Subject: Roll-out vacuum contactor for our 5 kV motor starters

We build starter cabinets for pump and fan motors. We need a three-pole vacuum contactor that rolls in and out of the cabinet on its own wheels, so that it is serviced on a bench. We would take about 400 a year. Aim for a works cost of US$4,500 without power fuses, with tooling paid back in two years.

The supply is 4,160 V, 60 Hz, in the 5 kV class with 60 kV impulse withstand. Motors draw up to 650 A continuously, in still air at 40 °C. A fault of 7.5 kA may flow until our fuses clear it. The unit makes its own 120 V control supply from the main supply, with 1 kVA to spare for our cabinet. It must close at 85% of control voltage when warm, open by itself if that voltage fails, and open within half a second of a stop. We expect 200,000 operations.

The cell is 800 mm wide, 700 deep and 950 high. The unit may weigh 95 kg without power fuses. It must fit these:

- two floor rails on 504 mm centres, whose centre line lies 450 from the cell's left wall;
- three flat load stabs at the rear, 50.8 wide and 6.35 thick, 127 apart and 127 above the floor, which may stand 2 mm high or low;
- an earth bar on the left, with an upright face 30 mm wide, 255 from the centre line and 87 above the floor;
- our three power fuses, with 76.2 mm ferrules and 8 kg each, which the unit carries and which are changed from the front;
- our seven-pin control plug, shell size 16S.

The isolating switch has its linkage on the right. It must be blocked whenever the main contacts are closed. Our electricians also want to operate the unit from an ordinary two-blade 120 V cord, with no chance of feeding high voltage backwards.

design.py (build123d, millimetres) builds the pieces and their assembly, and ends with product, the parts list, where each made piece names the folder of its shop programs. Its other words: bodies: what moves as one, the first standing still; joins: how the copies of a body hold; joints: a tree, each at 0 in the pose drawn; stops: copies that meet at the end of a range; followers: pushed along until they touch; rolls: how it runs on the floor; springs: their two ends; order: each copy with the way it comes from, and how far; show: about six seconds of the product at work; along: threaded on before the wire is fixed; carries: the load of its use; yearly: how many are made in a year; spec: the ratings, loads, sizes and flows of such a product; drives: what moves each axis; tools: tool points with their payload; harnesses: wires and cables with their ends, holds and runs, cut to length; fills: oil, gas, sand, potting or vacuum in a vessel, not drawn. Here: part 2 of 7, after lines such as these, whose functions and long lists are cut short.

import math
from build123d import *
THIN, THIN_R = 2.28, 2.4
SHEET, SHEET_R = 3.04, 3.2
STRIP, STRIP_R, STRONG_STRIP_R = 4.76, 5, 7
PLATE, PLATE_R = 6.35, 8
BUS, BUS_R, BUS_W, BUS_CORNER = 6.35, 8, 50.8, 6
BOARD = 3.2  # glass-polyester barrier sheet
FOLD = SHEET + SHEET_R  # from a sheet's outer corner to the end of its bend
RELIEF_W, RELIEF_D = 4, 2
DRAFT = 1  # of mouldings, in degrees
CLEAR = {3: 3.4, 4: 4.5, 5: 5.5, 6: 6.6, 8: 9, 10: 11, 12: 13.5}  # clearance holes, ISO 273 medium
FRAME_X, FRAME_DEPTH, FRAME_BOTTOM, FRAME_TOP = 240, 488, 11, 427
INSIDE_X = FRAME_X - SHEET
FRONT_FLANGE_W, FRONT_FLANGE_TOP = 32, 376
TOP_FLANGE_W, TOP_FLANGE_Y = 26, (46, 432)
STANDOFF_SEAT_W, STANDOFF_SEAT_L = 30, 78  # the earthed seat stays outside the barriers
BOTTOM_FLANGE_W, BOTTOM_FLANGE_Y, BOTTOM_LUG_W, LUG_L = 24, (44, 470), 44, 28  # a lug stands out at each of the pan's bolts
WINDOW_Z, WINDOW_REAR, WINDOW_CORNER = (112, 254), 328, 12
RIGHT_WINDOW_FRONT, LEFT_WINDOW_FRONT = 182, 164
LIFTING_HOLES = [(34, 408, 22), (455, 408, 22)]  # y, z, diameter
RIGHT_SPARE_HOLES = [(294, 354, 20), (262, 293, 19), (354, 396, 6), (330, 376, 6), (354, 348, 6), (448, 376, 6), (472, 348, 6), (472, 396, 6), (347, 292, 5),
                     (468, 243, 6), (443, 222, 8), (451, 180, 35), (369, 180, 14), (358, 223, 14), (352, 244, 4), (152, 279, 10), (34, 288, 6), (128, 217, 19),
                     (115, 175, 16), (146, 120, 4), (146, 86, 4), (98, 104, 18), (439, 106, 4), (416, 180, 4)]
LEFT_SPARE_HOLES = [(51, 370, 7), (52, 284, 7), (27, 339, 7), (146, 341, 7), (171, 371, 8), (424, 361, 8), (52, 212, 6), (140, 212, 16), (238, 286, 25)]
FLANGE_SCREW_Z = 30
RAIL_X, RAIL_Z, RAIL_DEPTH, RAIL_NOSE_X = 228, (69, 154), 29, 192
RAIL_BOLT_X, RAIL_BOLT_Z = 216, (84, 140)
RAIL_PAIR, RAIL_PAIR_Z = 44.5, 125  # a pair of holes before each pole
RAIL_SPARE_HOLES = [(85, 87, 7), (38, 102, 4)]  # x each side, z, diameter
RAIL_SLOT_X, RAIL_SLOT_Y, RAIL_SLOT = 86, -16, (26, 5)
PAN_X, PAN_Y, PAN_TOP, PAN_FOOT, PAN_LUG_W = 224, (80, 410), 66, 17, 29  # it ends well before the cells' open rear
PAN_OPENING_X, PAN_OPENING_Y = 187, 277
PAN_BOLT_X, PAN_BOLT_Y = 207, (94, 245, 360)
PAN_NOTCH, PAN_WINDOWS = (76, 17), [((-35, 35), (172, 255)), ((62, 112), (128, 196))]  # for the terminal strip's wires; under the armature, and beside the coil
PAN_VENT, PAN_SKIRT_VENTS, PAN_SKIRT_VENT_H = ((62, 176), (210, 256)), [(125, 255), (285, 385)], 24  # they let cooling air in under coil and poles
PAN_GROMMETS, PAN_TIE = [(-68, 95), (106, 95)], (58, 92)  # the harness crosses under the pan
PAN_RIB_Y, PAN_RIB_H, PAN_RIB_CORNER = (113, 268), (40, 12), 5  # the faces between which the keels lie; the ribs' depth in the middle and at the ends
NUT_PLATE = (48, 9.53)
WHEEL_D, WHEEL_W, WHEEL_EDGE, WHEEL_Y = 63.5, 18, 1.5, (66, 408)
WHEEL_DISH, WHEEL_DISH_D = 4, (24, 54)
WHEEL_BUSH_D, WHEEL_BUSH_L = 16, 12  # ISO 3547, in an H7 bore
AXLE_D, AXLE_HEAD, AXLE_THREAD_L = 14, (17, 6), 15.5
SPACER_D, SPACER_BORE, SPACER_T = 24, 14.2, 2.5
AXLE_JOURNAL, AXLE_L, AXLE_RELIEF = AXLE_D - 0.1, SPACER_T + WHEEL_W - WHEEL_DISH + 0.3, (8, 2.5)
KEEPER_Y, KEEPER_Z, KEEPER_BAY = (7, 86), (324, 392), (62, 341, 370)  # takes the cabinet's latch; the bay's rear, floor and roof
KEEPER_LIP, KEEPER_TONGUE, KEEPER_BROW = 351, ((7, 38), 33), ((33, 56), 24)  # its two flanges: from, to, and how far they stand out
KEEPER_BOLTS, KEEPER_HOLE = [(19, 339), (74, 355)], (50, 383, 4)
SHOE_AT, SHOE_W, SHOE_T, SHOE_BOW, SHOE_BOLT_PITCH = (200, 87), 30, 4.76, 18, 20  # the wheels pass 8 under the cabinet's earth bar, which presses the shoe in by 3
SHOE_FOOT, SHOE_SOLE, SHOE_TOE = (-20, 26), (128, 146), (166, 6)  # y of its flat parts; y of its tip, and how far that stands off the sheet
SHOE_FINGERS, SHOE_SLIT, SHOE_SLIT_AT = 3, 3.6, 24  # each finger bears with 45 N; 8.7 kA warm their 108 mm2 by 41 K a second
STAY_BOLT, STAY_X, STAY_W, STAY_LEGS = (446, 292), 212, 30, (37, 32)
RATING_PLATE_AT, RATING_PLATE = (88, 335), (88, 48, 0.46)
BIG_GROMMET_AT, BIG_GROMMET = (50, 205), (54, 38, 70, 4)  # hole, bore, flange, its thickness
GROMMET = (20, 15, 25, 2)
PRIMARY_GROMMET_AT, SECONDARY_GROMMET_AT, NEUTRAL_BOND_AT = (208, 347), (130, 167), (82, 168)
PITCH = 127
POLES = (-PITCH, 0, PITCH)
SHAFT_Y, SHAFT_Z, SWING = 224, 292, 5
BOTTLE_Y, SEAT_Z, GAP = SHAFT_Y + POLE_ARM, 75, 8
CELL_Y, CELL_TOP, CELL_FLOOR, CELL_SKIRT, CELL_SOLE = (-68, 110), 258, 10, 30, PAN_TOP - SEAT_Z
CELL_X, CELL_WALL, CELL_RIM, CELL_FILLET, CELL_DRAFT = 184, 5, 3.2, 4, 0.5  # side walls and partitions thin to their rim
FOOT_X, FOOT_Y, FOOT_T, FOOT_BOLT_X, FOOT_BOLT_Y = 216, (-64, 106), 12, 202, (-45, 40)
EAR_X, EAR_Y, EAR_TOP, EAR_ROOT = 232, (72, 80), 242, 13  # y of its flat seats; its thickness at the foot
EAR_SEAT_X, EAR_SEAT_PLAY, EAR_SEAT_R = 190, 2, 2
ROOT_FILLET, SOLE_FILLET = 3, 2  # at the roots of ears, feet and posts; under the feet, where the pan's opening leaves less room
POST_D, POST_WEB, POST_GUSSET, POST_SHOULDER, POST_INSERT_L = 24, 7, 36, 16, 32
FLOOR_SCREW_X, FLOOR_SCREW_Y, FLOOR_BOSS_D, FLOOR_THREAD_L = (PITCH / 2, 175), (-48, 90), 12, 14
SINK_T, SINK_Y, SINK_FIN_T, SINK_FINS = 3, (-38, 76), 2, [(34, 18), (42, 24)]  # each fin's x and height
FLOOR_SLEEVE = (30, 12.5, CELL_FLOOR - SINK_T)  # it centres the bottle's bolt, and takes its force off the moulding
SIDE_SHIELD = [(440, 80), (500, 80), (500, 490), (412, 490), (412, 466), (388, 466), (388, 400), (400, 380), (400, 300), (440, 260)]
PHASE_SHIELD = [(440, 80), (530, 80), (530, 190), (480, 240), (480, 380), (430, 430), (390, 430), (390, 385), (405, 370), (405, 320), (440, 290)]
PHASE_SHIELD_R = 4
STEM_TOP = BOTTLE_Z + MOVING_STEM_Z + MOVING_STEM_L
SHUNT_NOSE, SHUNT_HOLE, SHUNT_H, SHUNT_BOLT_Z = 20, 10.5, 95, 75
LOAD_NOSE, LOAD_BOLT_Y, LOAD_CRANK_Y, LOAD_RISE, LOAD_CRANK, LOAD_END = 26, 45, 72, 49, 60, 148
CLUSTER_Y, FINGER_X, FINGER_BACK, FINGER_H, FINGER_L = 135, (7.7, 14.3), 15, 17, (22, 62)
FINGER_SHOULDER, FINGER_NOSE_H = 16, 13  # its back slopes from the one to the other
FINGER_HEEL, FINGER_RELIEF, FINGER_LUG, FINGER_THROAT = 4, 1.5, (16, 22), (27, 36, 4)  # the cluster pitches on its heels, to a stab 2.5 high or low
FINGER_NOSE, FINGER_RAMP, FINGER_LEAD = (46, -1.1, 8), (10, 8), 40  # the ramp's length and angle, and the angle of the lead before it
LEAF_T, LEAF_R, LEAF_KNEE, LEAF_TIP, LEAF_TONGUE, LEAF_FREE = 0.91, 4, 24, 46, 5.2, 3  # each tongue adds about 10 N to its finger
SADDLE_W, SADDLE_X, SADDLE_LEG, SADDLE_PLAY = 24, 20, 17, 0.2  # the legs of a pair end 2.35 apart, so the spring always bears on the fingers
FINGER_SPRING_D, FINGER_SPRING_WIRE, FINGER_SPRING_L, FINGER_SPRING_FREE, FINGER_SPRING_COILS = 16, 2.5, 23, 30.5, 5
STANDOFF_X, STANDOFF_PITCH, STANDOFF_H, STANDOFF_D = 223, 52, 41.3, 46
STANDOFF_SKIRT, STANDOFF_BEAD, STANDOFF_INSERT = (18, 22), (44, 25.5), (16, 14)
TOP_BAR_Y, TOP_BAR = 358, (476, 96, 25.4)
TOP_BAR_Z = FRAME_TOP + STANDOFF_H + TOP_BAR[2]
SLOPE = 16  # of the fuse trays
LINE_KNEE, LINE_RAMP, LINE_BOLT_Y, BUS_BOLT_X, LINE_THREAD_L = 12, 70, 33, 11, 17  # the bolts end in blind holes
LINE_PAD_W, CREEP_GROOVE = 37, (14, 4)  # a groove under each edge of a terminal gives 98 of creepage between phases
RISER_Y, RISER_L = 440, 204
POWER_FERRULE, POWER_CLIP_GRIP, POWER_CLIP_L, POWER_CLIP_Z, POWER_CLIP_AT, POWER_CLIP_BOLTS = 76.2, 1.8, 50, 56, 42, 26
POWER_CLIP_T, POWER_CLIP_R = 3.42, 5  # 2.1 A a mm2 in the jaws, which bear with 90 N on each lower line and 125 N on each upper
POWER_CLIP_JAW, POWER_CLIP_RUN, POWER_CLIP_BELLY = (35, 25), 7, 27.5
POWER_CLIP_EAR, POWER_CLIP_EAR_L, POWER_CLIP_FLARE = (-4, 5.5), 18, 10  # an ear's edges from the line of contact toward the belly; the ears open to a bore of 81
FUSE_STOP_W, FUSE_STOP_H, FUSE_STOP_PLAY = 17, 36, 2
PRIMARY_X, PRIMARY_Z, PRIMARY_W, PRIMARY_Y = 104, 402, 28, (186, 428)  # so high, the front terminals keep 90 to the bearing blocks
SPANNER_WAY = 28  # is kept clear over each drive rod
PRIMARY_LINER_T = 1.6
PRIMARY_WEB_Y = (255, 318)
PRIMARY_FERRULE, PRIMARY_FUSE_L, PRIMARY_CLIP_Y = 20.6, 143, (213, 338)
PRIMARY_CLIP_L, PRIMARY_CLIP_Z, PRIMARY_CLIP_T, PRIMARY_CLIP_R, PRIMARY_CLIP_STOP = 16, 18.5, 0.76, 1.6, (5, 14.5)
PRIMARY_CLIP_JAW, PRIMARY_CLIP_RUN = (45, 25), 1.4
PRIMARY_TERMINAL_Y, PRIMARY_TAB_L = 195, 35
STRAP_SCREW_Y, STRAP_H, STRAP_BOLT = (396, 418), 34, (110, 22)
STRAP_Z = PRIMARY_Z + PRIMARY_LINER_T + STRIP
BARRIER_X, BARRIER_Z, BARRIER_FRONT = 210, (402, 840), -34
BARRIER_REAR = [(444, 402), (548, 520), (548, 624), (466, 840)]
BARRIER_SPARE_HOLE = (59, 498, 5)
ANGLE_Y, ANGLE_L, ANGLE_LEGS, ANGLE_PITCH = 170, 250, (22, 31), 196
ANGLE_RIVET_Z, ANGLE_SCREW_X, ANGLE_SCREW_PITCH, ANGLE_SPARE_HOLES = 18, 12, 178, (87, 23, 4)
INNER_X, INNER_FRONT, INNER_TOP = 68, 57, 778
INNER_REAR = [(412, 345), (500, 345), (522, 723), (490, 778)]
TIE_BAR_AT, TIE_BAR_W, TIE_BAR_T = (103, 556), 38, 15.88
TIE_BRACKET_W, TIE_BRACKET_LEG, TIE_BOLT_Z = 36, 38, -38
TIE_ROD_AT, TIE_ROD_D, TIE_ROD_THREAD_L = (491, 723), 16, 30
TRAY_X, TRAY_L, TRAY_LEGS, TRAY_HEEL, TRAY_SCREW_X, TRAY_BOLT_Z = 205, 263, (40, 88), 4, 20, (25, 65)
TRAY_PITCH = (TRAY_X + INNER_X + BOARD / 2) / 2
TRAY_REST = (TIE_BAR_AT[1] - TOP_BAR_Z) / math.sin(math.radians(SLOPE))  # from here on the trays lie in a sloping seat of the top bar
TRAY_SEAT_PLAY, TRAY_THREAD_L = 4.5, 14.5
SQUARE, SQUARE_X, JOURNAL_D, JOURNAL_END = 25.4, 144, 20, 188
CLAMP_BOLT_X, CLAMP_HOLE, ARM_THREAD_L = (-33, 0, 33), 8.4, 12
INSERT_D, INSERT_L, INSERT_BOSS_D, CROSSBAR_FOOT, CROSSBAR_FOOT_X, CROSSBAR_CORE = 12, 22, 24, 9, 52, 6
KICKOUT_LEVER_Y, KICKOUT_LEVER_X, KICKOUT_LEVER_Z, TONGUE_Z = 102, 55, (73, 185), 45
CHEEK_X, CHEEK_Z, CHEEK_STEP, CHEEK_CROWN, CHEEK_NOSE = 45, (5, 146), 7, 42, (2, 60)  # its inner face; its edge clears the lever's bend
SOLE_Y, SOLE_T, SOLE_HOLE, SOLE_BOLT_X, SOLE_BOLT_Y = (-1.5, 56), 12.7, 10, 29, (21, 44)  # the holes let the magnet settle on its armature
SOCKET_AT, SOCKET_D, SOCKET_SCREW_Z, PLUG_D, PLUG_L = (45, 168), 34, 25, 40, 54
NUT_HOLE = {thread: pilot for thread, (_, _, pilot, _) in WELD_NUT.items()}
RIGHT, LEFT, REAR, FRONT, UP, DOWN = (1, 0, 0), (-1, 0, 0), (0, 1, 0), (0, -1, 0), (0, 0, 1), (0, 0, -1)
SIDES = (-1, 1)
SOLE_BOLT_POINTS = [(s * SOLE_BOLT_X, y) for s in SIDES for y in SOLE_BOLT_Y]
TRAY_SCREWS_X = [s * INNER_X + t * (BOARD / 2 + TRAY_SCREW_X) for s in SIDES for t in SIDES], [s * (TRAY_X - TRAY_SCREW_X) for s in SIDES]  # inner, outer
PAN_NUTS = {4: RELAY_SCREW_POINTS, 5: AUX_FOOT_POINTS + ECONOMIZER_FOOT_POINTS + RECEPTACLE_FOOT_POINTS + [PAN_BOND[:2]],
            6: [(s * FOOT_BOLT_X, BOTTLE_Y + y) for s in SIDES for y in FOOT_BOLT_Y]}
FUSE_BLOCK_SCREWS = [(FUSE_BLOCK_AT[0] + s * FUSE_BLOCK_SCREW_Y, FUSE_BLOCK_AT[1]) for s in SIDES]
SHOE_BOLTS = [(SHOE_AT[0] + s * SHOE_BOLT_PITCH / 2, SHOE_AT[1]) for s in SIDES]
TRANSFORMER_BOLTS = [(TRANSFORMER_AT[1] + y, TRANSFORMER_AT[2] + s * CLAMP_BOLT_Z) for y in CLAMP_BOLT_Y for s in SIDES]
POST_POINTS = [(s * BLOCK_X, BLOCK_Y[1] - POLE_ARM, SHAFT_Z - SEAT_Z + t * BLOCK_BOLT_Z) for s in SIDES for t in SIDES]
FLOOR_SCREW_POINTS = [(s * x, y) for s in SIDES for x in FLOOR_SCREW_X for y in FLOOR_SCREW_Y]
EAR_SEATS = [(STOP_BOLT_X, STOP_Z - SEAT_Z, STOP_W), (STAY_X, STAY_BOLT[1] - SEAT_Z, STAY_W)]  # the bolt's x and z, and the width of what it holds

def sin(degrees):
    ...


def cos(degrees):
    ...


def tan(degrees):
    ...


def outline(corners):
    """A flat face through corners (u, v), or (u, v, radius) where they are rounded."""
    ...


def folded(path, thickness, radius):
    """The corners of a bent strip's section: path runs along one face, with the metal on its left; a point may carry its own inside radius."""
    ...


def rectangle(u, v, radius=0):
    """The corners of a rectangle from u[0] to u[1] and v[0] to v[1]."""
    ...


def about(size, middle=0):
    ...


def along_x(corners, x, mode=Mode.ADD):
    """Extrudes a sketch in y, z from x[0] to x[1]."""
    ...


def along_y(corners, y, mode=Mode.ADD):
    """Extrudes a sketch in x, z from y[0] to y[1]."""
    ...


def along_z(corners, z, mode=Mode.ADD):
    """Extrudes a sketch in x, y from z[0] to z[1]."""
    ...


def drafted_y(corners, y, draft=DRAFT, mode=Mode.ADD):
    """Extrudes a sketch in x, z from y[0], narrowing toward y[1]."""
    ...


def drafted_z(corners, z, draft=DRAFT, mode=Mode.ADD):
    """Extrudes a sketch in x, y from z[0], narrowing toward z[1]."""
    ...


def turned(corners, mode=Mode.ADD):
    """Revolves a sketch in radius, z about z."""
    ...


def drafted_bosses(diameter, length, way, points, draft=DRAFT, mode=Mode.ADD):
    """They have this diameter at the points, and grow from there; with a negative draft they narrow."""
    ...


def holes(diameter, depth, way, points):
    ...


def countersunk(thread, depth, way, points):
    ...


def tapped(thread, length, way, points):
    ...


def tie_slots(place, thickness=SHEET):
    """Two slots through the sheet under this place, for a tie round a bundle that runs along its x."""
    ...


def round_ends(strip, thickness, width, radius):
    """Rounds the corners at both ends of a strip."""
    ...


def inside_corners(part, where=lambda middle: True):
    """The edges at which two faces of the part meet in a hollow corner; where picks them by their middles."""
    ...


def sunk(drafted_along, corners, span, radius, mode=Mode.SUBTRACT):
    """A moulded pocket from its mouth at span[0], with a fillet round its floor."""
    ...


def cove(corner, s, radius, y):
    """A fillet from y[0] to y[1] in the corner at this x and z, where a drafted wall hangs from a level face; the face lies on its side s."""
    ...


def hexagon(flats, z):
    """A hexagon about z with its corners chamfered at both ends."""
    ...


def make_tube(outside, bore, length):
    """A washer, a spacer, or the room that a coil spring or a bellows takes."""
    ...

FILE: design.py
# ---------------------------------------------------------------- truck

def side_sheet(window_front, web_holes):
    """A right-hand side sheet with its outer face at x = 0."""
    low, high = FRAME_BOTTOM + FOLD, FRAME_TOP - FOLD
    (b0, b1), (t0, t1) = BOTTOM_FLANGE_Y, TOP_FLANGE_Y
    with BuildPart() as sheet:
        along_x([(FOLD, FRAME_BOTTOM), (b0 - RELIEF_W, FRAME_BOTTOM), (b0 - RELIEF_W, low + RELIEF_D), (b0, low + RELIEF_D), (b0, low),
                 (b1, low), (b1, low + RELIEF_D), (b1 + RELIEF_W, low + RELIEF_D), (b1 + RELIEF_W, FRAME_BOTTOM), (FRAME_DEPTH, FRAME_BOTTOM, 2),
                 (FRAME_DEPTH, FRAME_TOP, 2), (t1 + RELIEF_W, FRAME_TOP), (t1 + RELIEF_W, high - RELIEF_D), (t1, high - RELIEF_D), (t1, high),
                 (t0, high), (t0, high - RELIEF_D), (t0 - RELIEF_W, high - RELIEF_D), (t0 - RELIEF_W, FRAME_TOP), (0, FRAME_TOP, 2),
                 (0, FRONT_FLANGE_TOP + RELIEF_W), (FOLD + RELIEF_D, FRONT_FLANGE_TOP + RELIEF_W), (FOLD + RELIEF_D, FRONT_FLANGE_TOP), (FOLD, FRONT_FLANGE_TOP)], (-SHEET, 0))
        along_z(folded([(-FRONT_FLANGE_W, 0), (0, 0), (0, FOLD)], SHEET, SHEET_R), (FRAME_BOTTOM, FRONT_FLANGE_TOP))
        along_y(folded([(0, high), (0, FRAME_TOP), (-TOP_FLANGE_W, FRAME_TOP)], SHEET, SHEET_R), TOP_FLANGE_Y)
        along_z(rectangle((-STANDOFF_SEAT_W, -FOLD), about(STANDOFF_SEAT_L, TOP_BAR_Y), 2), (FRAME_TOP - SHEET, FRAME_TOP))
        along_y(folded([(-BOTTOM_FLANGE_W, FRAME_BOTTOM), (0, FRAME_BOTTOM), (0, low)], SHEET, SHEET_R), BOTTOM_FLANGE_Y)
        for y in PAN_BOLT_Y:
            along_z(rectangle((-BOTTOM_LUG_W, -FOLD), about(LUG_L, y), 4), (FRAME_BOTTOM, FRAME_BOTTOM + SHEET))
        along_x([(window_front, WINDOW_Z[0], 1.5), (WINDOW_REAR - WINDOW_CORNER, WINDOW_Z[0]), (WINDOW_REAR, WINDOW_Z[0] + WINDOW_CORNER),
                 (WINDOW_REAR, WINDOW_Z[1], 3), (window_front, WINDOW_Z[1], 10)], (-SHEET, 0), Mode.SUBTRACT)
        with BuildSketch(Plane.YZ):
            for y, z, diameter in [*web_holes, *LIFTING_HOLES, (*STAY_BOLT, CLEAR[8]), *[(y, WHEEL_D / 2, 10.2) for y in WHEEL_Y]]:
                with Locations((y, z)):
                    Circle(diameter / 2)
        extrude(amount=-SHEET, mode=Mode.SUBTRACT)
        holes(CLEAR[8], SHEET, REAR, [(RAIL_BOLT_X - FRAME_X, 0, z) for z in RAIL_BOLT_Z])
        holes(NUT_HOLE[6], SHEET, REAR, [(RAIL_BOLT_X - FRAME_X, 0, FLANGE_SCREW_Z)])
        holes(CLEAR[10], SHEET, DOWN, [(STANDOFF_X - FRAME_X, y, FRAME_TOP) for y in about(STANDOFF_PITCH, TOP_BAR_Y)])
        holes(NUT_HOLE[5], SHEET, DOWN, [(BARRIER_X + BOARD + ANGLE_SCREW_X - FRAME_X, y, FRAME_TOP) for y in about(ANGLE_SCREW_PITCH, ANGLE_Y)])
        holes(CLEAR[6], SHEET, UP, [(PAN_BOLT_X - FRAME_X, y, FRAME_BOTTOM) for y in PAN_BOLT_Y])
    return sheet.part


def make_right_sheet():
    return side_sheet(RIGHT_WINDOW_FRONT, [*RIGHT_SPARE_HOLES, (*BIG_GROMMET_AT, BIG_GROMMET[0]), (SHAFT_Y, SHAFT_Z, JOURNAL_D + 4), *[(*at, NUT_HOLE[6]) for at in KEEPER_BOLTS]])


def make_left_sheet():
    fixings = [(*PRIMARY_GROMMET_AT, GROMMET[0]), (*SECONDARY_GROMMET_AT, GROMMET[0]), (*SOCKET_AT, SOCKET_D + 1), (*NEUTRAL_BOND_AT, NUT_HOLE[5])]
    fixings += [(SOCKET_AT[0], SOCKET_AT[1] + s * SOCKET_SCREW_Z, CLEAR[4]) for s in SIDES]
    fixings += [(*at, NUT_HOLE[4]) for at in FUSE_BLOCK_SCREWS] + [(*at, NUT_HOLE[6]) for at in SHOE_BOLTS + TRANSFORMER_BOLTS]
    with BuildPart() as sheet:
        mirror(side_sheet(LEFT_WINDOW_FRONT, LEFT_SPARE_HOLES + fixings), Plane.YZ)
    return sheet.part


def make_front_rail():
    with BuildPart() as rail:
        along_x(folded([(-RAIL_DEPTH, RAIL_Z[0]), (0, RAIL_Z[0]), (0, RAIL_Z[1]), (-RAIL_DEPTH, RAIL_Z[1])], SHEET, SHEET_R), (-RAIL_X, RAIL_X))
        along_z([(-RAIL_X, 0), (-RAIL_X, -FOLD), (-RAIL_NOSE_X, -RAIL_DEPTH), (RAIL_NOSE_X, -RAIL_DEPTH), (RAIL_X, -FOLD), (RAIL_X, 0)], RAIL_Z, Mode.INTERSECT)
        holes(CLEAR[8], SHEET, FRONT, [(s * RAIL_BOLT_X, 0, z) for s in SIDES for z in RAIL_BOLT_Z])
        holes(8, SHEET, FRONT, [(x, 0, RAIL_PAIR_Z) for pole in POLES for x in about(RAIL_PAIR, pole)])
        for x, z, diameter in RAIL_SPARE_HOLES:
            holes(diameter, SHEET, FRONT, [(s * x, 0, z) for s in SIDES])
        with BuildSketch(Plane.XY.offset(RAIL_Z[0])):
            with Locations(*[(s * RAIL_SLOT_X, RAIL_SLOT_Y) for s in SIDES]):
                Rectangle(*RAIL_SLOT)
        extrude(amount=SHEET, mode=Mode.SUBTRACT)
    return rail.part


def make_base_pan():
    """Its top face lies at z = 0; the poles stand over the opening."""
    sole = FRAME_BOTTOM + SHEET - PAN_TOP
    with BuildPart() as pan:
        along_y(folded([(PAN_X - PAN_FOOT, sole), (PAN_X, sole), (PAN_X, 0), (-PAN_X, 0), (-PAN_X, sole), (PAN_FOOT - PAN_X, sole)], SHEET, SHEET_R), PAN_Y)
        along_z(rectangle((-PAN_OPENING_X, PAN_OPENING_X), (PAN_OPENING_Y, FRAME_DEPTH), 4), (-SHEET, 0), Mode.SUBTRACT)
        along_z(rectangle(about(PAN_NOTCH[0]), (0, PAN_Y[0] + PAN_NOTCH[1]), 6), (-SHEET, 0), Mode.SUBTRACT)
        for window in PAN_WINDOWS:
            along_z(rectangle(*window, 12), (-SHEET, 0), Mode.SUBTRACT)
        for s in SIDES:
            along_z(rectangle(sorted(s * x for x in PAN_VENT[0]), PAN_VENT[1], 12), (-SHEET, 0), Mode.SUBTRACT)
            for y in PAN_BOLT_Y:
                along_z(rectangle(sorted((s * (PAN_X - PAN_LUG_W), s * (PAN_X - FOLD))), about(LUG_L, y), 4), (sole, sole + SHEET))
        for y in PAN_SKIRT_VENTS:
            along_x(rectangle(y, about(PAN_SKIRT_VENT_H, sole / 2), 6), (-PAN_X, PAN_X), Mode.SUBTRACT)
        holes(GROMMET[0], SHEET, DOWN, [(*at, 0) for at in PAN_GROMMETS])
        tie_slots(Pos(*PAN_TIE))
        holes(NUT_HOLE[6], SHEET, UP, [(s * PAN_BOLT_X, y, sole) for s in SIDES for y in PAN_BOLT_Y])
        holes(SOLE_HOLE, SHEET, DOWN, [(x, KICKOUT_LEVER_Y + y, 0) for x, y in SOLE_BOLT_POINTS])
        for thread, points in PAN_NUTS.items():
            holes(NUT_HOLE[thread], SHEET, DOWN, [(*at, 0) for at in points])
    return pan.part


def make_pan_rib():
    """Crosses under the pan from skirt to skirt, with its upper edge at z = 0."""
    end, (deep, shallow) = PAN_X - SHEET, PAN_RIB_H
    half = [(end - PAN_RIB_CORNER, 0, 0), (end, -PAN_RIB_CORNER, 0), (end, -PAN_RIB_CORNER - shallow, 0), (2 * CHEEK_X, -deep, 20)]
    with BuildPart() as rib:
        along_y([(s * x, z, radius) for s in SIDES for x, z, radius in half[::s]], (0, SHEET))
    return rib.part


def make_pan_keel():
    """Carries the magnet bracket's moment from rib to rib, with its upper edge at z = 0."""
    length, (deep, shallow) = PAN_RIB_Y[1] - PAN_RIB_Y[0], PAN_RIB_H
    with BuildPart() as keel:
        along_x([(0, 0), (length, 0), (length, -shallow), (NUT_PLATE[0], -deep, 20), (0, PAN_RIB_CORNER - deep)], about(STRIP))
    return keel.part


def make_nut_plate():
    """Lies under the pan between the keels, and takes the magnet bracket's bolts."""
    front = PAN_RIB_Y[0] - KICKOUT_LEVER_Y + 1
    with BuildPart() as plate:
        along_z(rectangle(about(2 * CHEEK_X), (front, front + NUT_PLATE[0]), 3), (-NUT_PLATE[1], 0))
        holes(8, NUT_PLATE[1], DOWN, [(*at, 0) for at in SOLE_BOLT_POINTS])
    return plate.part


def make_wheel():
    with BuildPart() as wheel:
        turned([(WHEEL_BUSH_D / 2, 0.5), (WHEEL_BUSH_D / 2 + 0.5, 0), (WHEEL_D / 2, 0, WHEEL_EDGE), (WHEEL_D / 2, WHEEL_W, WHEEL_EDGE), (WHEEL_DISH_D[1] / 2, WHEEL_W),
                (WHEEL_DISH_D[0] / 2, WHEEL_W - WHEEL_DISH), (WHEEL_BUSH_D / 2, WHEEL_W - WHEEL_DISH)])
    return wheel.part


def make_wheel_spacer():
    return make_tube(SPACER_D, SPACER_BORE, SPACER_T)


def make_axle():
    """Its shoulder seats on the side sheet at z = 0; the wheel has 0.1 of play on it and 0.3 along it."""
    journal, (neck, relief) = AXLE_JOURNAL / 2, AXLE_RELIEF
    with BuildPart() as axle:
        turned([(0, -AXLE_THREAD_L), (4, -AXLE_THREAD_L), (5, 1 - AXLE_THREAD_L), (5, -relief), (neck / 2, -relief), (neck / 2, 0),
                (journal - 0.3, 0), (journal, 0.3), (journal, AXLE_L), (0, AXLE_L)])
        add(hexagon(AXLE_HEAD[0], (AXLE_L, AXLE_L + AXLE_HEAD[1])))
    return axle.part


def make_latch_keeper():
    """A forked plate with a flange under each jaw; y and z are the truck's."""
    (front, rear), (bottom, top), (bay, floor, roof) = KEEPER_Y, KEEPER_Z, KEEPER_BAY
    (tongue, _), (brow, _) = KEEPER_TONGUE, KEEPER_BROW
    with BuildPart() as keeper:
        along_x([(front, bottom + FOLD), (rear, bottom + FOLD, 10), (rear, top, 30), (brow[0], top, 12), (brow[0], roof + FOLD), (bay, roof + FOLD, 2),
                 (bay, floor, 18), (tongue[1] - 8, floor, 14), (front + 10, KEEPER_LIP, 4), (front, KEEPER_LIP, 5)], (0, SHEET))
        for (y, reach), z in ((KEEPER_TONGUE, bottom), (KEEPER_BROW, roof)):
            along_y(folded([(0, z + FOLD), (0, z), (FOLD, z)], SHEET, SHEET_R), y)
            along_z([(FOLD, y[0]), (reach, y[0], 6), (reach, y[1], 6), (FOLD, y[1])], (z, z + SHEET))
            holes(6, SHEET, UP, [(reach - 9, sum(y) / 2, z)])
        holes(CLEAR[6], SHEET, RIGHT, [(0, *at) for at in KEEPER_BOLTS])
        holes(KEEPER_HOLE[2], SHEET, RIGHT, [(0, *KEEPER_HOLE[:2])])
    return keeper.part


def make_earth_shoe():
    """Three springy fingers wipe the cabinet's earth bar, and share a fault current."""
    (tip, lift), pitch = SHOE_TOE, (SHOE_W + SHOE_SLIT) / SHOE_FINGERS
    rise = Vector(SHOE_T - SHOE_BOW, SHOE_SOLE[0] - SHOE_FOOT[1])
    ramp = Plane(origin=(0, SHOE_FOOT[1]), x_dir=rise, z_dir=rise.cross(Vector(UP)))
    with BuildPart() as shoe:
        along_z(folded([*[(0, y) for y in SHOE_FOOT], *[(SHOE_T - SHOE_BOW, y) for y in SHOE_SOLE], (-lift, tip)], SHOE_T, STRONG_STRIP_R), about(SHOE_W))
        round_ends(shoe, SHOE_T, SHOE_W, 3)
        for k in range(1, SHOE_FINGERS):
            slit = outline(rectangle((SHOE_SLIT_AT, 2 * tip), about(SHOE_SLIT, (k - SHOE_FINGERS / 2) * pitch), SHOE_SLIT / 2))
            extrude(ramp * slit, amount=SHOE_BOW, both=True, mode=Mode.SUBTRACT)
        holes(CLEAR[6], SHOE_T, LEFT, [(0, y, 0) for y in about(SHOE_BOLT_PITCH)])
    return shoe.part


def make_stay():
    """Ties an ear of the pole support to a side sheet; about its outer corner."""
    with BuildPart() as stay:
        along_z(folded([(-STAY_LEGS[0], 0), (0, 0), (0, STAY_LEGS[1])], SHEET, SHEET_R), about(STAY_W))
        holes(CLEAR[8], SHEET, REAR, [(STAY_X - INSIDE_X, 0, 0)])
        holes(CLEAR[8], SHEET, LEFT, [(0, STAY_BOLT[0] - BOTTLE_Y - EAR_Y[1], 0)])
    return stay.part


def make_rating_plate():
    with BuildPart() as plate:
        along_x(rectangle(about(RATING_PLATE[0]), about(RATING_PLATE[1]), 2), (0, RATING_PLATE[2]))
    return plate.part


def make_grommet(hole, bore, flange, lip):
    """The sheet lies from z = 0 down."""
    barb = (hole + lip) / 2
    with BuildPart() as grommet:
        turned([(bore / 2, lip, 0.4 * lip), (flange / 2, lip, 0.6 * lip), (flange / 2, 0), (hole / 2, 0), (hole / 2, -SHEET),
                (barb, -SHEET), (barb, -SHEET - lip / 4), (hole / 2 - 0.5, -SHEET - lip), (bore / 2, -SHEET - lip, 0.4 * lip)])
    return grommet.part


# ---------------------------------------------------------------- barriers and fuse trays

TRAY = Pos(0, *TIE_BAR_AT) * Rot(-SLOPE, 0, 0)
TOP = Pos(0, TOP_BAR_Y, TOP_BAR_Z)
TRAY_SEAT = Plane(TOP.inverse() * TRAY * Pos(0, TRAY_L, 0))  # in the top bar, under the trays' rear ends


def tray_point(y, z):
    """y and z in the truck of a point in the sloping trays."""
    return TIE_BAR_AT[0] + y * cos(SLOPE) + z * sin(SLOPE), TIE_BAR_AT[1] - y * sin(SLOPE) + z * cos(SLOPE)


def make_outer_barrier():
    notch = about(TOP_BAR[1] + 8, TOP_BAR_Y)
    with BuildPart() as barrier:
        along_x([(BARRIER_FRONT, BARRIER_Z[1]), (BARRIER_FRONT, BARRIER_Z[0]), (notch[0], BARRIER_Z[0]), (notch[0], TOP_BAR_Z + 3, 3.5),
                 (notch[1], TOP_BAR_Z + 3, 3.5), (notch[1], BARRIER_Z[0]), *BARRIER_REAR], about(BOARD))
        holes(CLEAR[8], BOARD, RIGHT, [(-BOARD / 2, *point) for point in (tray_point(TIE_BAR_W / 2, TIE_BOLT_Z), TIE_ROD_AT)])
        holes(4.1, BOARD, RIGHT, [(-BOARD / 2, y, FRAME_TOP + ANGLE_RIVET_Z) for y in about(ANGLE_PITCH, ANGLE_Y)])
        holes(BARRIER_SPARE_HOLE[2], BOARD, RIGHT, [(-BOARD / 2, *BARRIER_SPARE_HOLE[:2])])
    return barrier.part


def make_inner_barrier():
    """It stands on the tie bar and the top bar, and reaches down between the line terminals."""
    with BuildPart() as barrier:
        along_x([(INNER_FRONT, INNER_TOP), tray_point((INNER_FRONT - TIE_BAR_AT[0]) / cos(SLOPE), 0), tray_point(TRAY_L, 0),
                 (*tray_point(TRAY_L, (TRAY_L - TRAY_REST) * tan(SLOPE)), 3.5), (INNER_REAR[0][0], TOP_BAR_Z, 3.5), *INNER_REAR], about(BOARD))
        holes(CLEAR[6], BOARD, RIGHT, [(-BOARD / 2, *tray_point(TRAY_L / 2, z)) for z in TRAY_BOLT_Z])
        holes(TIE_ROD_D + 0.5, BOARD, RIGHT, [(-BOARD / 2, *TIE_ROD_AT)])
    return barrier.part


def make_barrier_angle():
    with BuildPart() as angle:
        along_y(folded([(0, ANGLE_LEGS[1]), (0, 0), (ANGLE_LEGS[0], 0)], THIN, THIN_R), about(ANGLE_L))
        holes(4.1, THIN, RIGHT, [(0, y, ANGLE_RIVET_Z) for y in about(ANGLE_PITCH)])
        holes(ANGLE_SPARE_HOLES[2], THIN, RIGHT, [(0, s * ANGLE_SPARE_HOLES[0], ANGLE_SPARE_HOLES[1]) for s in SIDES])
        holes(CLEAR[5], THIN, UP, [(ANGLE_SCREW_X, y, 0) for y in about(ANGLE_SCREW_PITCH)])
    return angle.part


def make_tie_bar():
    with BuildPart() as bar:
        along_x(rectangle((0, TIE_BAR_W), (-TIE_BAR_T, 0)), (-BARRIER_X, BARRIER_X))
        for diameter, row in zip((5, CLEAR[5]), TRAY_SCREWS_X):
            holes(diameter, TIE_BAR_T, DOWN, [(x, TIE_BAR_W / 2, 0) for x in row])
    return bar.part


def make_tie_bracket():
    """About its outer corner, under the tie bar's end."""
    with BuildPart() as bracket:
        along_y(folded([(0, -TIE_BRACKET_LEG), (0, 0), (-TIE_BRACKET_LEG, 0)], SHEET, SHEET_R), about(TIE_BRACKET_W))
        holes(CLEAR[8], SHEET, LEFT, [(0, 0, TIE_BOLT_Z + TIE_BAR_T)])
        holes(CLEAR[5], SHEET, DOWN, [(TRAY_X - TRAY_SCREW_X - BARRIER_X, 0, 0)])
    return bracket.part


def make_tray_angle():
    """Drilled alike from both ends, so that it serves either side of a tray."""
    with BuildPart() as angle:
        along_y([(0, 0, TRAY_HEEL), (TRAY_LEGS[0], 0), (TRAY_LEGS[0], BOARD), (BOARD, BOARD), (BOARD, TRAY_LEGS[1]), (0, TRAY_LEGS[1])], about(TRAY_L))
        countersunk(5, BOARD, DOWN, [(TRAY_SCREW_X, y, BOARD) for y in about(TRAY_L - TIE_BAR_W)])
        holes(CLEAR[6], BOARD, RIGHT, [(0, 0, z) for z in TRAY_BOLT_Z])
    return angle.part


def make_tie_rod():
    with BuildPart() as rod:
        Cylinder(TIE_ROD_D / 2, 2 * BARRIER_X)
        for s in SIDES:
            tapped(8, TIE_ROD_THREAD_L, (0, 0, -s), [(0, 0, s * BARRIER_X)])
    return rod.part


# ---------------------------------------------------------------- line side

def make_standoff():
    """A moulded post with a round skirt, a bead on it, an eight-sided head and an M10 insert at each end."""
    (low, high), (bead, neck) = STANDOFF_SKIRT, STANDOFF_BEAD
    with BuildPart() as post:
        turned([(0, 0), (13, 0, 1), (20, low - 1), (STANDOFF_D / 2 - 0.2, low, 1), (STANDOFF_D / 2, high), (bead / 2, high + 0.5), (bead / 2 - 0.2, neck, 1.2), (0, neck)])
        for z, radius in ((neck, 20.5), (STANDOFF_H, 16)):
            with BuildSketch(Plane.XY.offset(z)):
                RegularPolygon(radius, 8)
        loft()
        holes(*STANDOFF_INSERT, UP, [(0, 0, 0)])
        holes(*STANDOFF_INSERT, DOWN, [(0, 0, STANDOFF_H)])
    return post.part


def make_standoff_insert():
    """Knurled outside and tapped through."""
    return make_tube(STANDOFF_INSERT[0], 10, STANDOFF_INSERT[1])


def tray_seat_outline():
    """It runs out of the top bar toward the front."""
    return rectangle(about(2 * (TRAY_X + TRAY_SEAT_PLAY)), (TRAY_REST - TRAY_L - 2 * TRAY_SEAT_PLAY, TRAY_SEAT_PLAY), TRAY_SEAT_PLAY)


def creep_grooves():
    """x of both walls of each; they run from the trays' seat out of the top bar's rear."""
    return [sorted((pole + s * LINE_PAD_W / 2, pole + s * (LINE_PAD_W / 2 + CREEP_GROOVE[0]))) for pole in POLES for s in SIDES]


def make_top_bar():
    with BuildPart() as bar:
        Box(*TOP_BAR, align=(Align.CENTER, Align.CENTER, Align.MAX))
        holes(CLEAR[10], TOP_BAR[2], DOWN, [(s * STANDOFF_X, y, 0) for s in SIDES for y in about(STANDOFF_PITCH)])
        tapped(8, LINE_THREAD_L, DOWN, [(pole + s * BUS_BOLT_X, LINE_BOLT_Y, 0) for pole in POLES for s in SIDES])
        for x in creep_grooves():
            along_y(rectangle(x, (-CREEP_GROOVE[1], 0)), (0, TOP_BAR[1] / 2), Mode.SUBTRACT)
        extrude(TRAY_SEAT * outline(tray_seat_outline()), amount=TOP_BAR[2], mode=Mode.SUBTRACT)
        tapped(5, TRAY_THREAD_L, -TRAY_SEAT.z_dir, [TRAY_SEAT.from_local_coords((x, -TIE_BAR_W / 2)) for row in TRAY_SCREWS_X for x in row])
    return bar.part


def ramp_point(run, rise=0):
    """y and z, from the top bar's middle, of a point on a line terminal's ramp."""
    return LINE_KNEE - run * cos(SLOPE) + rise * sin(SLOPE), run * sin(SLOPE) + rise * cos(SLOPE)


def make_line_terminal():
    """One bar: a ramp for the fuse clip, a foot on the top bar, and a riser down to the shunt."""
    riser = RISER_Y - TOP_BAR_Y
    with BuildPart() as terminal:
        along_x(folded([ramp_point(LINE_RAMP), (LINE_KNEE, 0), (riser, 0), (riser, -RISER_L)], BUS, BUS_R), about(BUS_W))
        round_ends(terminal, BUS, BUS_W, BUS_CORNER)
        holes(CLEAR[8], BUS, (0, sin(SLOPE), cos(SLOPE)), [(0, *ramp_point(run)) for run in about(POWER_CLIP_BOLTS, POWER_CLIP_AT)])
        holes(CLEAR[8], BUS, UP, [(s * BUS_BOLT_X, LINE_BOLT_Y, 0) for s in SIDES])
        holes(CLEAR[8], BUS, REAR, [(s * BUS_BOLT_X, riser, STEM_TOP + SHUNT_BOLT_Z - TOP_BAR_Z) for s in SIDES])
        holes(6, BUS, REAR, [(s * (PITCH - STRAP_BOLT[0]), riser, STRAP_Z + STRAP_BOLT[1] - TOP_BAR_Z) for s in SIDES])
    return terminal.part


def clip_section(bore, centre, thickness, bend, jaw, run, belly):
    """A fuse clip. jaw: the degrees under and over the ferrule's middle at which it bears; from there it runs on straight, and flares above; belly: its radius between them."""
    radius, (low, high) = bore / 2, jaw
    reach, slant = radius / cos((low + high) / 2), (high - low) / 2
    waist = (radius * cos(low) - run * sin(low), centre - radius * sin(low) - run * cos(low))
    throat = (radius * cos(high) - 1.2 * run * sin(high), centre + radius * sin(high) + 1.2 * run * cos(high))
    side = [(throat[0] + 0.2 * radius, throat[1] + 0.3 * radius), throat, (reach * cos(slant), centre + reach * sin(slant), belly), waist, (waist[0], thickness)]
    return folded(side + [(-x, *rest) for x, *rest in side[::-1]], thickness, bend)

def clip_ear(x):
    """An ear from x[0] to x[1] on the power clip's front edge; the ferrule lies under z = 0."""
    knee = -POWER_CLIP_L / 2 - 2 * POWER_CLIP_T
    with BuildPart() as ear:
        along_x(folded([(knee - POWER_CLIP_EAR_L * cos(POWER_CLIP_FLARE), POWER_CLIP_EAR_L * sin(POWER_CLIP_FLARE)), (knee, 0), (0, 0)], POWER_CLIP_T, POWER_CLIP_R), x)
        round_ends(ear, POWER_CLIP_T, x[1] - x[0], 3)
    return ear.part


def make_power_clip():
    """Four flared ears lead the ferrule in as it slides down its tray, and it spreads the jaws; the slots let the clip stand in line with any tray."""
    bore, (low, high) = POWER_FERRULE - POWER_CLIP_GRIP, POWER_CLIP_JAW
    with BuildPart() as clip:
        along_y(clip_section(bore, POWER_CLIP_Z, POWER_CLIP_T, POWER_CLIP_R, POWER_CLIP_JAW, POWER_CLIP_RUN, POWER_CLIP_BELLY), about(POWER_CLIP_L))
        round_ends(clip, POWER_CLIP_T, POWER_CLIP_L, BUS_CORNER)
        for s in SIDES:
            for turn, hand in ((90 - high, s), (90 + low, -s)):
                with Locations(Pos(0, 0, POWER_CLIP_Z) * Rot(0, s * turn, 0) * Pos(0, 0, bore / 2)):
                    add(clip_ear(sorted(hand * edge for edge in POWER_CLIP_EAR)))
        with BuildSketch():
            with GridLocations(0, POWER_CLIP_BOLTS, 1, 2):
                SlotCenterToCenter(2 * math.floor(TRAY_PITCH - PITCH), CLEAR[8])
        extrude(amount=POWER_CLIP_T, mode=Mode.SUBTRACT)
    return clip.part


def make_fuse_stop():
    """Clamps the clip's foot to the terminal, and stops the fuse as it slides down its tray."""
    back = POWER_CLIP_L / 2 + FUSE_STOP_PLAY + THIN
    with BuildPart() as stop:
        along_x(folded([(-POWER_CLIP_L / 2, 0), (back, 0), (back, FUSE_STOP_H)], THIN, THIN_R), about(FUSE_STOP_W))
        round_ends(stop, THIN, FUSE_STOP_W, BUS_CORNER)
        holes(CLAMP_HOLE, THIN, UP, [(0, y, 0) for y in about(POWER_CLIP_BOLTS)])
    return stop.part


def make_primary_clip():
    """A tongue at its outer end keeps the fuse from creeping."""
    (width, height), edge = PRIMARY_CLIP_STOP, -PRIMARY_CLIP_L / 2
    back = edge - PRIMARY_CLIP_R - PRIMARY_CLIP_T - 0.5
    with BuildPart() as clip:
        along_y(clip_section(PRIMARY_FERRULE, PRIMARY_CLIP_Z, PRIMARY_CLIP_T, PRIMARY_CLIP_R, PRIMARY_CLIP_JAW, PRIMARY_CLIP_RUN, PRIMARY_FERRULE / 2), about(PRIMARY_CLIP_L))
        along_x(folded([(back, height), (back, 0), (edge, 0)], PRIMARY_CLIP_T, PRIMARY_CLIP_R), about(width))
        holes(CLEAR[4], PRIMARY_CLIP_T, UP, [(0, 0, 0)])
    return clip.part


def primary_board(thickness):
    """Two tongues, joined by a web; y runs from the risers' front faces."""
    (inner, outer), (front, rear), (near, far) = about(PRIMARY_W, PRIMARY_X), PRIMARY_Y, PRIMARY_WEB_Y
    half = [(inner, near, 4), (inner, front, 0), (outer, front, 0), (outer, rear, 0), (inner, rear, 0), (inner, far, 4)]
    with BuildPart() as board:
        along_z([(s * x, y - RISER_Y, radius) for s in SIDES for x, y, radius in half[::s]], (-thickness, 0))
        holes(SPANNER_WAY, thickness, DOWN, [(s * PITCH, BOTTLE_Y - RISER_Y, 0) for s in SIDES])
    return board.part


def make_primary_strip():
    """Carries the primary fuses over the crossbar."""
    with BuildPart() as strip:
        add(primary_board(STRIP))
        for x in about(2 * PRIMARY_X):
            countersunk(4, STRIP, UP, [(x, y - RISER_Y, -STRIP) for y in PRIMARY_CLIP_Y])
            countersunk(5, STRIP, UP, [(x, y - RISER_Y, -STRIP) for y in (PRIMARY_TERMINAL_Y, *STRAP_SCREW_Y)])
    return strip.part


def make_primary_liner():
    """Bonded under the strip, it seals the live screw heads off from the crossbar and the earthed mechanism."""
    return primary_board(PRIMARY_LINER_T)


def make_primary_strap():
    """Taps a line terminal for the rear clip; the slot suits both outer poles."""
    with BuildPart() as strap:
        along_x(folded([(PRIMARY_CLIP_Y[1] - PRIMARY_CLIP_L / 2 - 2 - RISER_Y, 0), (0, 0), (0, STRAP_H)], STRIP, STRIP_R), about(PRIMARY_W))
        for s in SIDES:
            along_z(rectangle(sorted((s * (PITCH - PRIMARY_X - SPANNER_WAY / 2), s * PRIMARY_W)), (-RISER_Y, BOTTLE_Y + SPANNER_WAY - RISER_Y), 4), (0, STRIP), Mode.SUBTRACT)
        holes(CLEAR[4], STRIP, UP, [(0, PRIMARY_CLIP_Y[1] - RISER_Y, 0)])
        holes(CLEAR[5], STRIP, UP, [(0, y - RISER_Y, 0) for y in STRAP_SCREW_Y])
        with BuildSketch(Plane.XZ):
            with Locations((0, STRAP_BOLT[1])):
                SlotCenterToCenter(2 * (STRAP_BOLT[0] - PRIMARY_X), CLEAR[6])
        extrude(amount=STRIP, mode=Mode.SUBTRACT)
    return strap.part


def make_primary_tab():
    """Joins the front clip to the transformer's lead; about the clip's screw."""
    rear = PRIMARY_CLIP_L / 2 + 2
    with BuildPart() as tab:
        along_z(rectangle(about(PRIMARY_CLIP_L), (rear - PRIMARY_TAB_L, rear), 3), (0, STRIP))
        holes(CLEAR[4], STRIP, UP, [(0, 0, 0)])
        holes(CLEAR[5], STRIP, UP, [(0, PRIMARY_TERMINAL_Y - PRIMARY_CLIP_Y[0], 0)])
    return tab.part


def make_fuse(diameter, length, ferrule):
    """A cartridge about its middle."""
    end, cap, tube = length / 2, diameter / 2, diameter / 2 - 0.4
    with BuildPart() as fuse:
        turned([(0, -end), (cap, -end, 0.5), (cap, ferrule - end), (tube, ferrule - end), (tube, end - ferrule), (cap, end - ferrule), (cap, end, 0.5), (0, end)])
    return fuse.part


# ---------------------------------------------------------------- poles

CELL_RIM_X = CELL_X - (CELL_TOP - CELL_SOLE) * tan(CELL_DRAFT)


def cell_room(x, front, z, draft, radius, screws=()):
    """The room between two walls of the pole support, from its mouth at z[0] to the floor, and open behind; it goes round the bosses of these screws."""
    with BuildPart() as room:
        drafted_z(rectangle(x, (front, CELL_Y[1] + 30), 2 * radius), z, draft)
        if screws:
            drafted_bosses(FLOOR_BOSS_D, z[1] - z[0], UP, screws, mode=Mode.SUBTRACT)
            fillet(room.edges().filter_by_position(Axis.Z, z[0] + 1, z[1] - 1).filter_by(GeomType.LINE, reverse=True), ROOT_FILLET)
        fillet(room.faces().sort_by(Axis.Z)[0 if z[0] > z[1] else -1].edges(), radius)
    return room.part


def bearing_post(s):
    """Two bosses on a patch of the front wall, tied by a web and propped by gussets."""
    (x, face, low), (_, _, high) = points = POST_POINTS[s + 1:s + 3]
    wall, foot, toe = CELL_Y[0] + 1, low - POST_GUSSET, x - s * POST_GUSSET
    with BuildPart() as post:
        drafted_y(rectangle(about(POST_WEB, x), (foot, high)), (wall, face))
        for z in (low, high):
            drafted_y(rectangle(sorted((x, toe)), about(POST_WEB, z)), (wall, face))
        drafted_bosses(POST_D, wall - face, REAR, points)
        fillet(inside_corners(post.part), CELL_FILLET)
        along_x([(wall, foot), (wall - 4, foot), (face, low - POST_SHOULDER), (face, CELL_TOP), (wall, CELL_TOP)], about(3 * POST_GUSSET, x), Mode.INTERSECT)
        along_z([(toe, wall), (toe, wall - 4), (x - s * POST_SHOULDER, face), (x + s * POST_D, face), (x + s * POST_D, wall)], (foot, CELL_TOP), Mode.INTERSECT)
        along_y(rectangle(about(3 * POST_GUSSET, x), (foot - POST_WEB, CELL_TOP + POST_WEB)), (CELL_Y[0], wall))
        fillet(inside_corners(post.part), ROOT_FILLET)
        along_y(rectangle(about(2 * CELL_RIM_X), (0, CELL_TOP)), (face, wall), Mode.INTERSECT)
    return post.part


def ear_seat(s, z, width):
    """x and z of a flat seat, which side cores sink into both faces of an ear."""
    return rectangle(sorted((s * EAR_SEAT_X, s * (EAR_X + 5))), about(width + 2 * (EAR_SEAT_PLAY + EAR_SEAT_R), z), 3)


def make_pole_support():
    """Three cells, open behind and above, drafted from the sole of their feet; two posts in front carry the shaft."""
    front, rear = CELL_Y
    inner, middle, floor_screws = CELL_RIM_X, PITCH / 2, [(*at, -CELL_SKIRT) for at in FLOOR_SCREW_POINTS]
    with BuildPart() as support:
        drafted_z(rectangle((-CELL_X, CELL_X), (front - 5, rear)), (CELL_SOLE, CELL_TOP), CELL_DRAFT)
        along_z(rectangle((-FOOT_X, FOOT_X), (front - 5, front)), (CELL_SOLE, CELL_TOP), Mode.SUBTRACT)
        for s in SIDES:
            root = s * (inner - 1)
            drafted_z(rectangle(sorted((root, s * FOOT_X)), FOOT_Y, 2), (CELL_SOLE, CELL_SOLE + FOOT_T))
            drafted_z(rectangle(sorted((root - s * 3, s * EAR_X)), about(EAR_ROOT, sum(EAR_Y) / 2)), (CELL_SOLE, EAR_TOP), CELL_DRAFT)
        fillet(inside_corners(support.part), ROOT_FILLET)
        drafted_z(rectangle((-CELL_X, CELL_X), CELL_Y), (CELL_SOLE, -CELL_SKIRT))
        for s in SIDES:
            cove((s * CELL_X, CELL_SOLE), s, SOLE_FILLET, FOOT_Y)
        for outer, wall, *how in ((inner, CELL_RIM, (CELL_TOP, -SINK_T), CELL_DRAFT, CELL_FILLET), (CELL_X, CELL_WALL, (-CELL_SKIRT, -CELL_FLOOR), DRAFT, CELL_WALL / 2, floor_screws)):
            for x in ((wall - outer, -middle - wall / 2), (wall / 2 - middle, middle - wall / 2), (middle + wall / 2, outer - wall)):
                add(cell_room(x, front + CELL_WALL, *how), mode=Mode.SUBTRACT)
        for s in SIDES:
            for _, z, width in EAR_SEATS:
                for y in ((EAR_Y[0] - 3, EAR_Y[0]), (EAR_Y[1] + 3, EAR_Y[1])):
                    sunk(drafted_y, ear_seat(s, z, width), y, EAR_SEAT_R)
            add(bearing_post(s))
        tapped(5, FLOOR_THREAD_L, UP, floor_screws)
        holes(FLOOR_SLEEVE[0], CELL_FLOOR, DOWN, [(x, 0, 0) for x in POLES])
        holes(CLEAR[6], CELL_FLOOR, DOWN, [(x, LOAD_BOLT_Y, 0) for x in POLES])
        holes(CLEAR[6], FOOT_T, UP, [(s * FOOT_BOLT_X, y, CELL_SOLE) for s in SIDES for y in FOOT_BOLT_Y])
        holes(INSERT_D, POST_INSERT_L, REAR, POST_POINTS)
        holes(CLEAR[8], EAR_Y[1] - EAR_Y[0], REAR, [(s * x, EAR_Y[0], z) for s in SIDES for x, z, _ in EAR_SEATS])
    return support.part


def make_floor_sleeve():
    """Knurled outside."""
    return make_tube(*FLOOR_SLEEVE)


def cell_shield(corners):
    """Its z counts from the cells' rim."""
    with BuildPart() as board:
        along_x([(y, z - SEAT_Z - CELL_TOP, PHASE_SHIELD_R) for y, z in corners], about(BOARD))
    return board.part


def make_side_shield():
    """Bonded inside an outer cell, it stands between the pole and the side sheet with its stay and standoff seat."""
    return cell_shield(SIDE_SHIELD)


def make_phase_shield():
    """Bonded to a partition, it laps the inner barrier and reaches back between the finger clusters."""
    return cell_shield(PHASE_SHIELD)


def make_floor_barrier():
    """Covers the live bolts under the cells; it is bedded in silicone on skirt and partitions, so that no air path crosses the joint."""
    with BuildPart() as barrier:
        along_z(rectangle(about(2 * (CELL_X - 1)), CELL_Y, 3), (-BOARD, 0))
        holes(CLEAR[5], BOARD, DOWN, [(*at, 0) for at in FLOOR_SCREW_POINTS])
    return barrier.part


def sink_section():
    """x and z round the heat sink; its fins stay 90 under the bottle's upper cap."""
    half = []
    for x, height in SINK_FINS:
        inner, outer = about(SINK_FIN_T, x)
        half += [(inner, 0, 2), (inner, height, SINK_FIN_T / 2), (outer, height, SINK_FIN_T / 2), (outer, 0, 2)]
    half[-1] = (outer, -SINK_T, 3)
    return [(s * x, z, radius) for s in SIDES for x, z, radius in half[::s]]


def make_heat_sink():
    """The bottle's bolt clamps it under the load terminal, which lies on it at z = 0."""
    with BuildPart() as sink:
        along_y(sink_section(), SINK_Y)
        holes(CLEAR[12], SINK_T, DOWN, [(0, 0, 0)])
        holes(CLEAR[6], SINK_T, DOWN, [(0, LOAD_BOLT_Y, 0)])
    return sink.part


def make_load_terminal():
    """About the bottle's axis; the fingers' saddles straddle the tongue at its end."""
    top = LOAD_CRANK_Y + LOAD_RISE * cos(LOAD_CRANK) / sin(LOAD_CRANK)
    with BuildPart() as terminal:
        along_x(folded([(-LOAD_NOSE, 0), (LOAD_CRANK_Y, 0), (top, LOAD_RISE), (LOAD_END, LOAD_RISE)], BUS, BUS_R), about(BUS_W))
        fillet(terminal.edges().filter_by(Axis.Z).group_by(Axis.Y)[0], BUS_CORNER)
        for s in SIDES:
            along_z(rectangle(sorted((s * (SADDLE_X - SADDLE_PLAY), s * BUS_W)), (CLUSTER_Y - SADDLE_W / 2 - 3, 2 * LOAD_END), 2), about(4 * BUS, LOAD_RISE), Mode.SUBTRACT)
        holes(CLEAR[12], BUS, UP, [(0, 0, 0)])
        holes(6, BUS, UP, [(0, LOAD_BOLT_Y, 0)])
        holes(CLEAR[8], BUS, UP, [(0, CLUSTER_Y, LOAD_RISE)])
    return terminal.part


def make_finger():
    """Only its heel lies on the terminal at z = 0. Its lug rests on that of the opposite finger, until the stab lifts its nose 0.75."""
    heel, tip, notch = -FINGER_L[0], FINGER_L[1], SADDLE_W / 2 + 0.1
    (near, far, throat), (nose, low, _), (run, angle) = FINGER_THROAT, FINGER_NOSE, FINGER_RAMP
    knee = (nose + run, low + run * tan(angle), 5)
    with BuildPart() as finger:
        along_x([(heel, 0, 0.5), (heel + FINGER_HEEL, 0), (heel + 2 * FINGER_HEEL, FINGER_RELIEF), (FINGER_LUG[0] - 1, FINGER_RELIEF, 1), *[(y, -BUS / 2, 1) for y in FINGER_LUG],
                 (near, throat, 3), (far, throat, 3), FINGER_NOSE, knee, (tip, knee[1] + (tip - knee[0]) * tan(FINGER_LEAD), 2), (tip, FINGER_NOSE_H, 2),
                 (FINGER_SHOULDER, FINGER_H), (notch, FINGER_H), (notch, FINGER_BACK), (-notch, FINGER_BACK), (-notch, FINGER_H), (heel, FINGER_H, 3)], about(PLATE))
    return finger.part


def make_finger_saddle():
    """Lies in the notches of a row of fingers; its legs straddle the terminal, and keep the row in line."""
    with BuildPart() as saddle:
        along_y(folded([(-SADDLE_X, -SADDLE_LEG), (-SADDLE_X, 0), (SADDLE_X, 0), (SADDLE_X, -SADDLE_LEG)], THIN, THIN_R), about(SADDLE_W))
        holes(8.4, THIN, UP, [(0, 0, 0)])
    return saddle.part


def make_finger_leaf():
    """Lies on the saddle at z = 0, with a tongue on each finger's back, so that all four bear on the stab."""
    back = FINGER_H - (FINGER_H - FINGER_NOSE_H) * (LEAF_TIP - FINGER_SHOULDER) / (FINGER_L[1] - FINGER_SHOULDER)
    tongues = sorted(s * x for s in SIDES for x in FINGER_X)
    with BuildPart() as leaf:
        along_x(folded([(-SADDLE_W / 2, 0), (LEAF_KNEE, 0), (LEAF_TIP, back - FINGER_BACK - THIN)], LEAF_T, LEAF_R), about(2 * FINGER_X[1] + LEAF_TONGUE))
        for left, right in zip(tongues, tongues[1:]):
            along_z(rectangle((left + LEAF_TONGUE / 2, right - LEAF_TONGUE / 2), (SADDLE_W / 2 - 2, FINGER_L[1]), 0.6), about(FINGER_H), Mode.SUBTRACT)
        holes(CLAMP_HOLE, LEAF_T, UP, [(0, 0, 0)])
    return leaf.part


def make_finger_spring():
    return make_tube(FINGER_SPRING_D, FINGER_SPRING_D - 2 * FINGER_SPRING_WIRE, FINGER_SPRING_L)
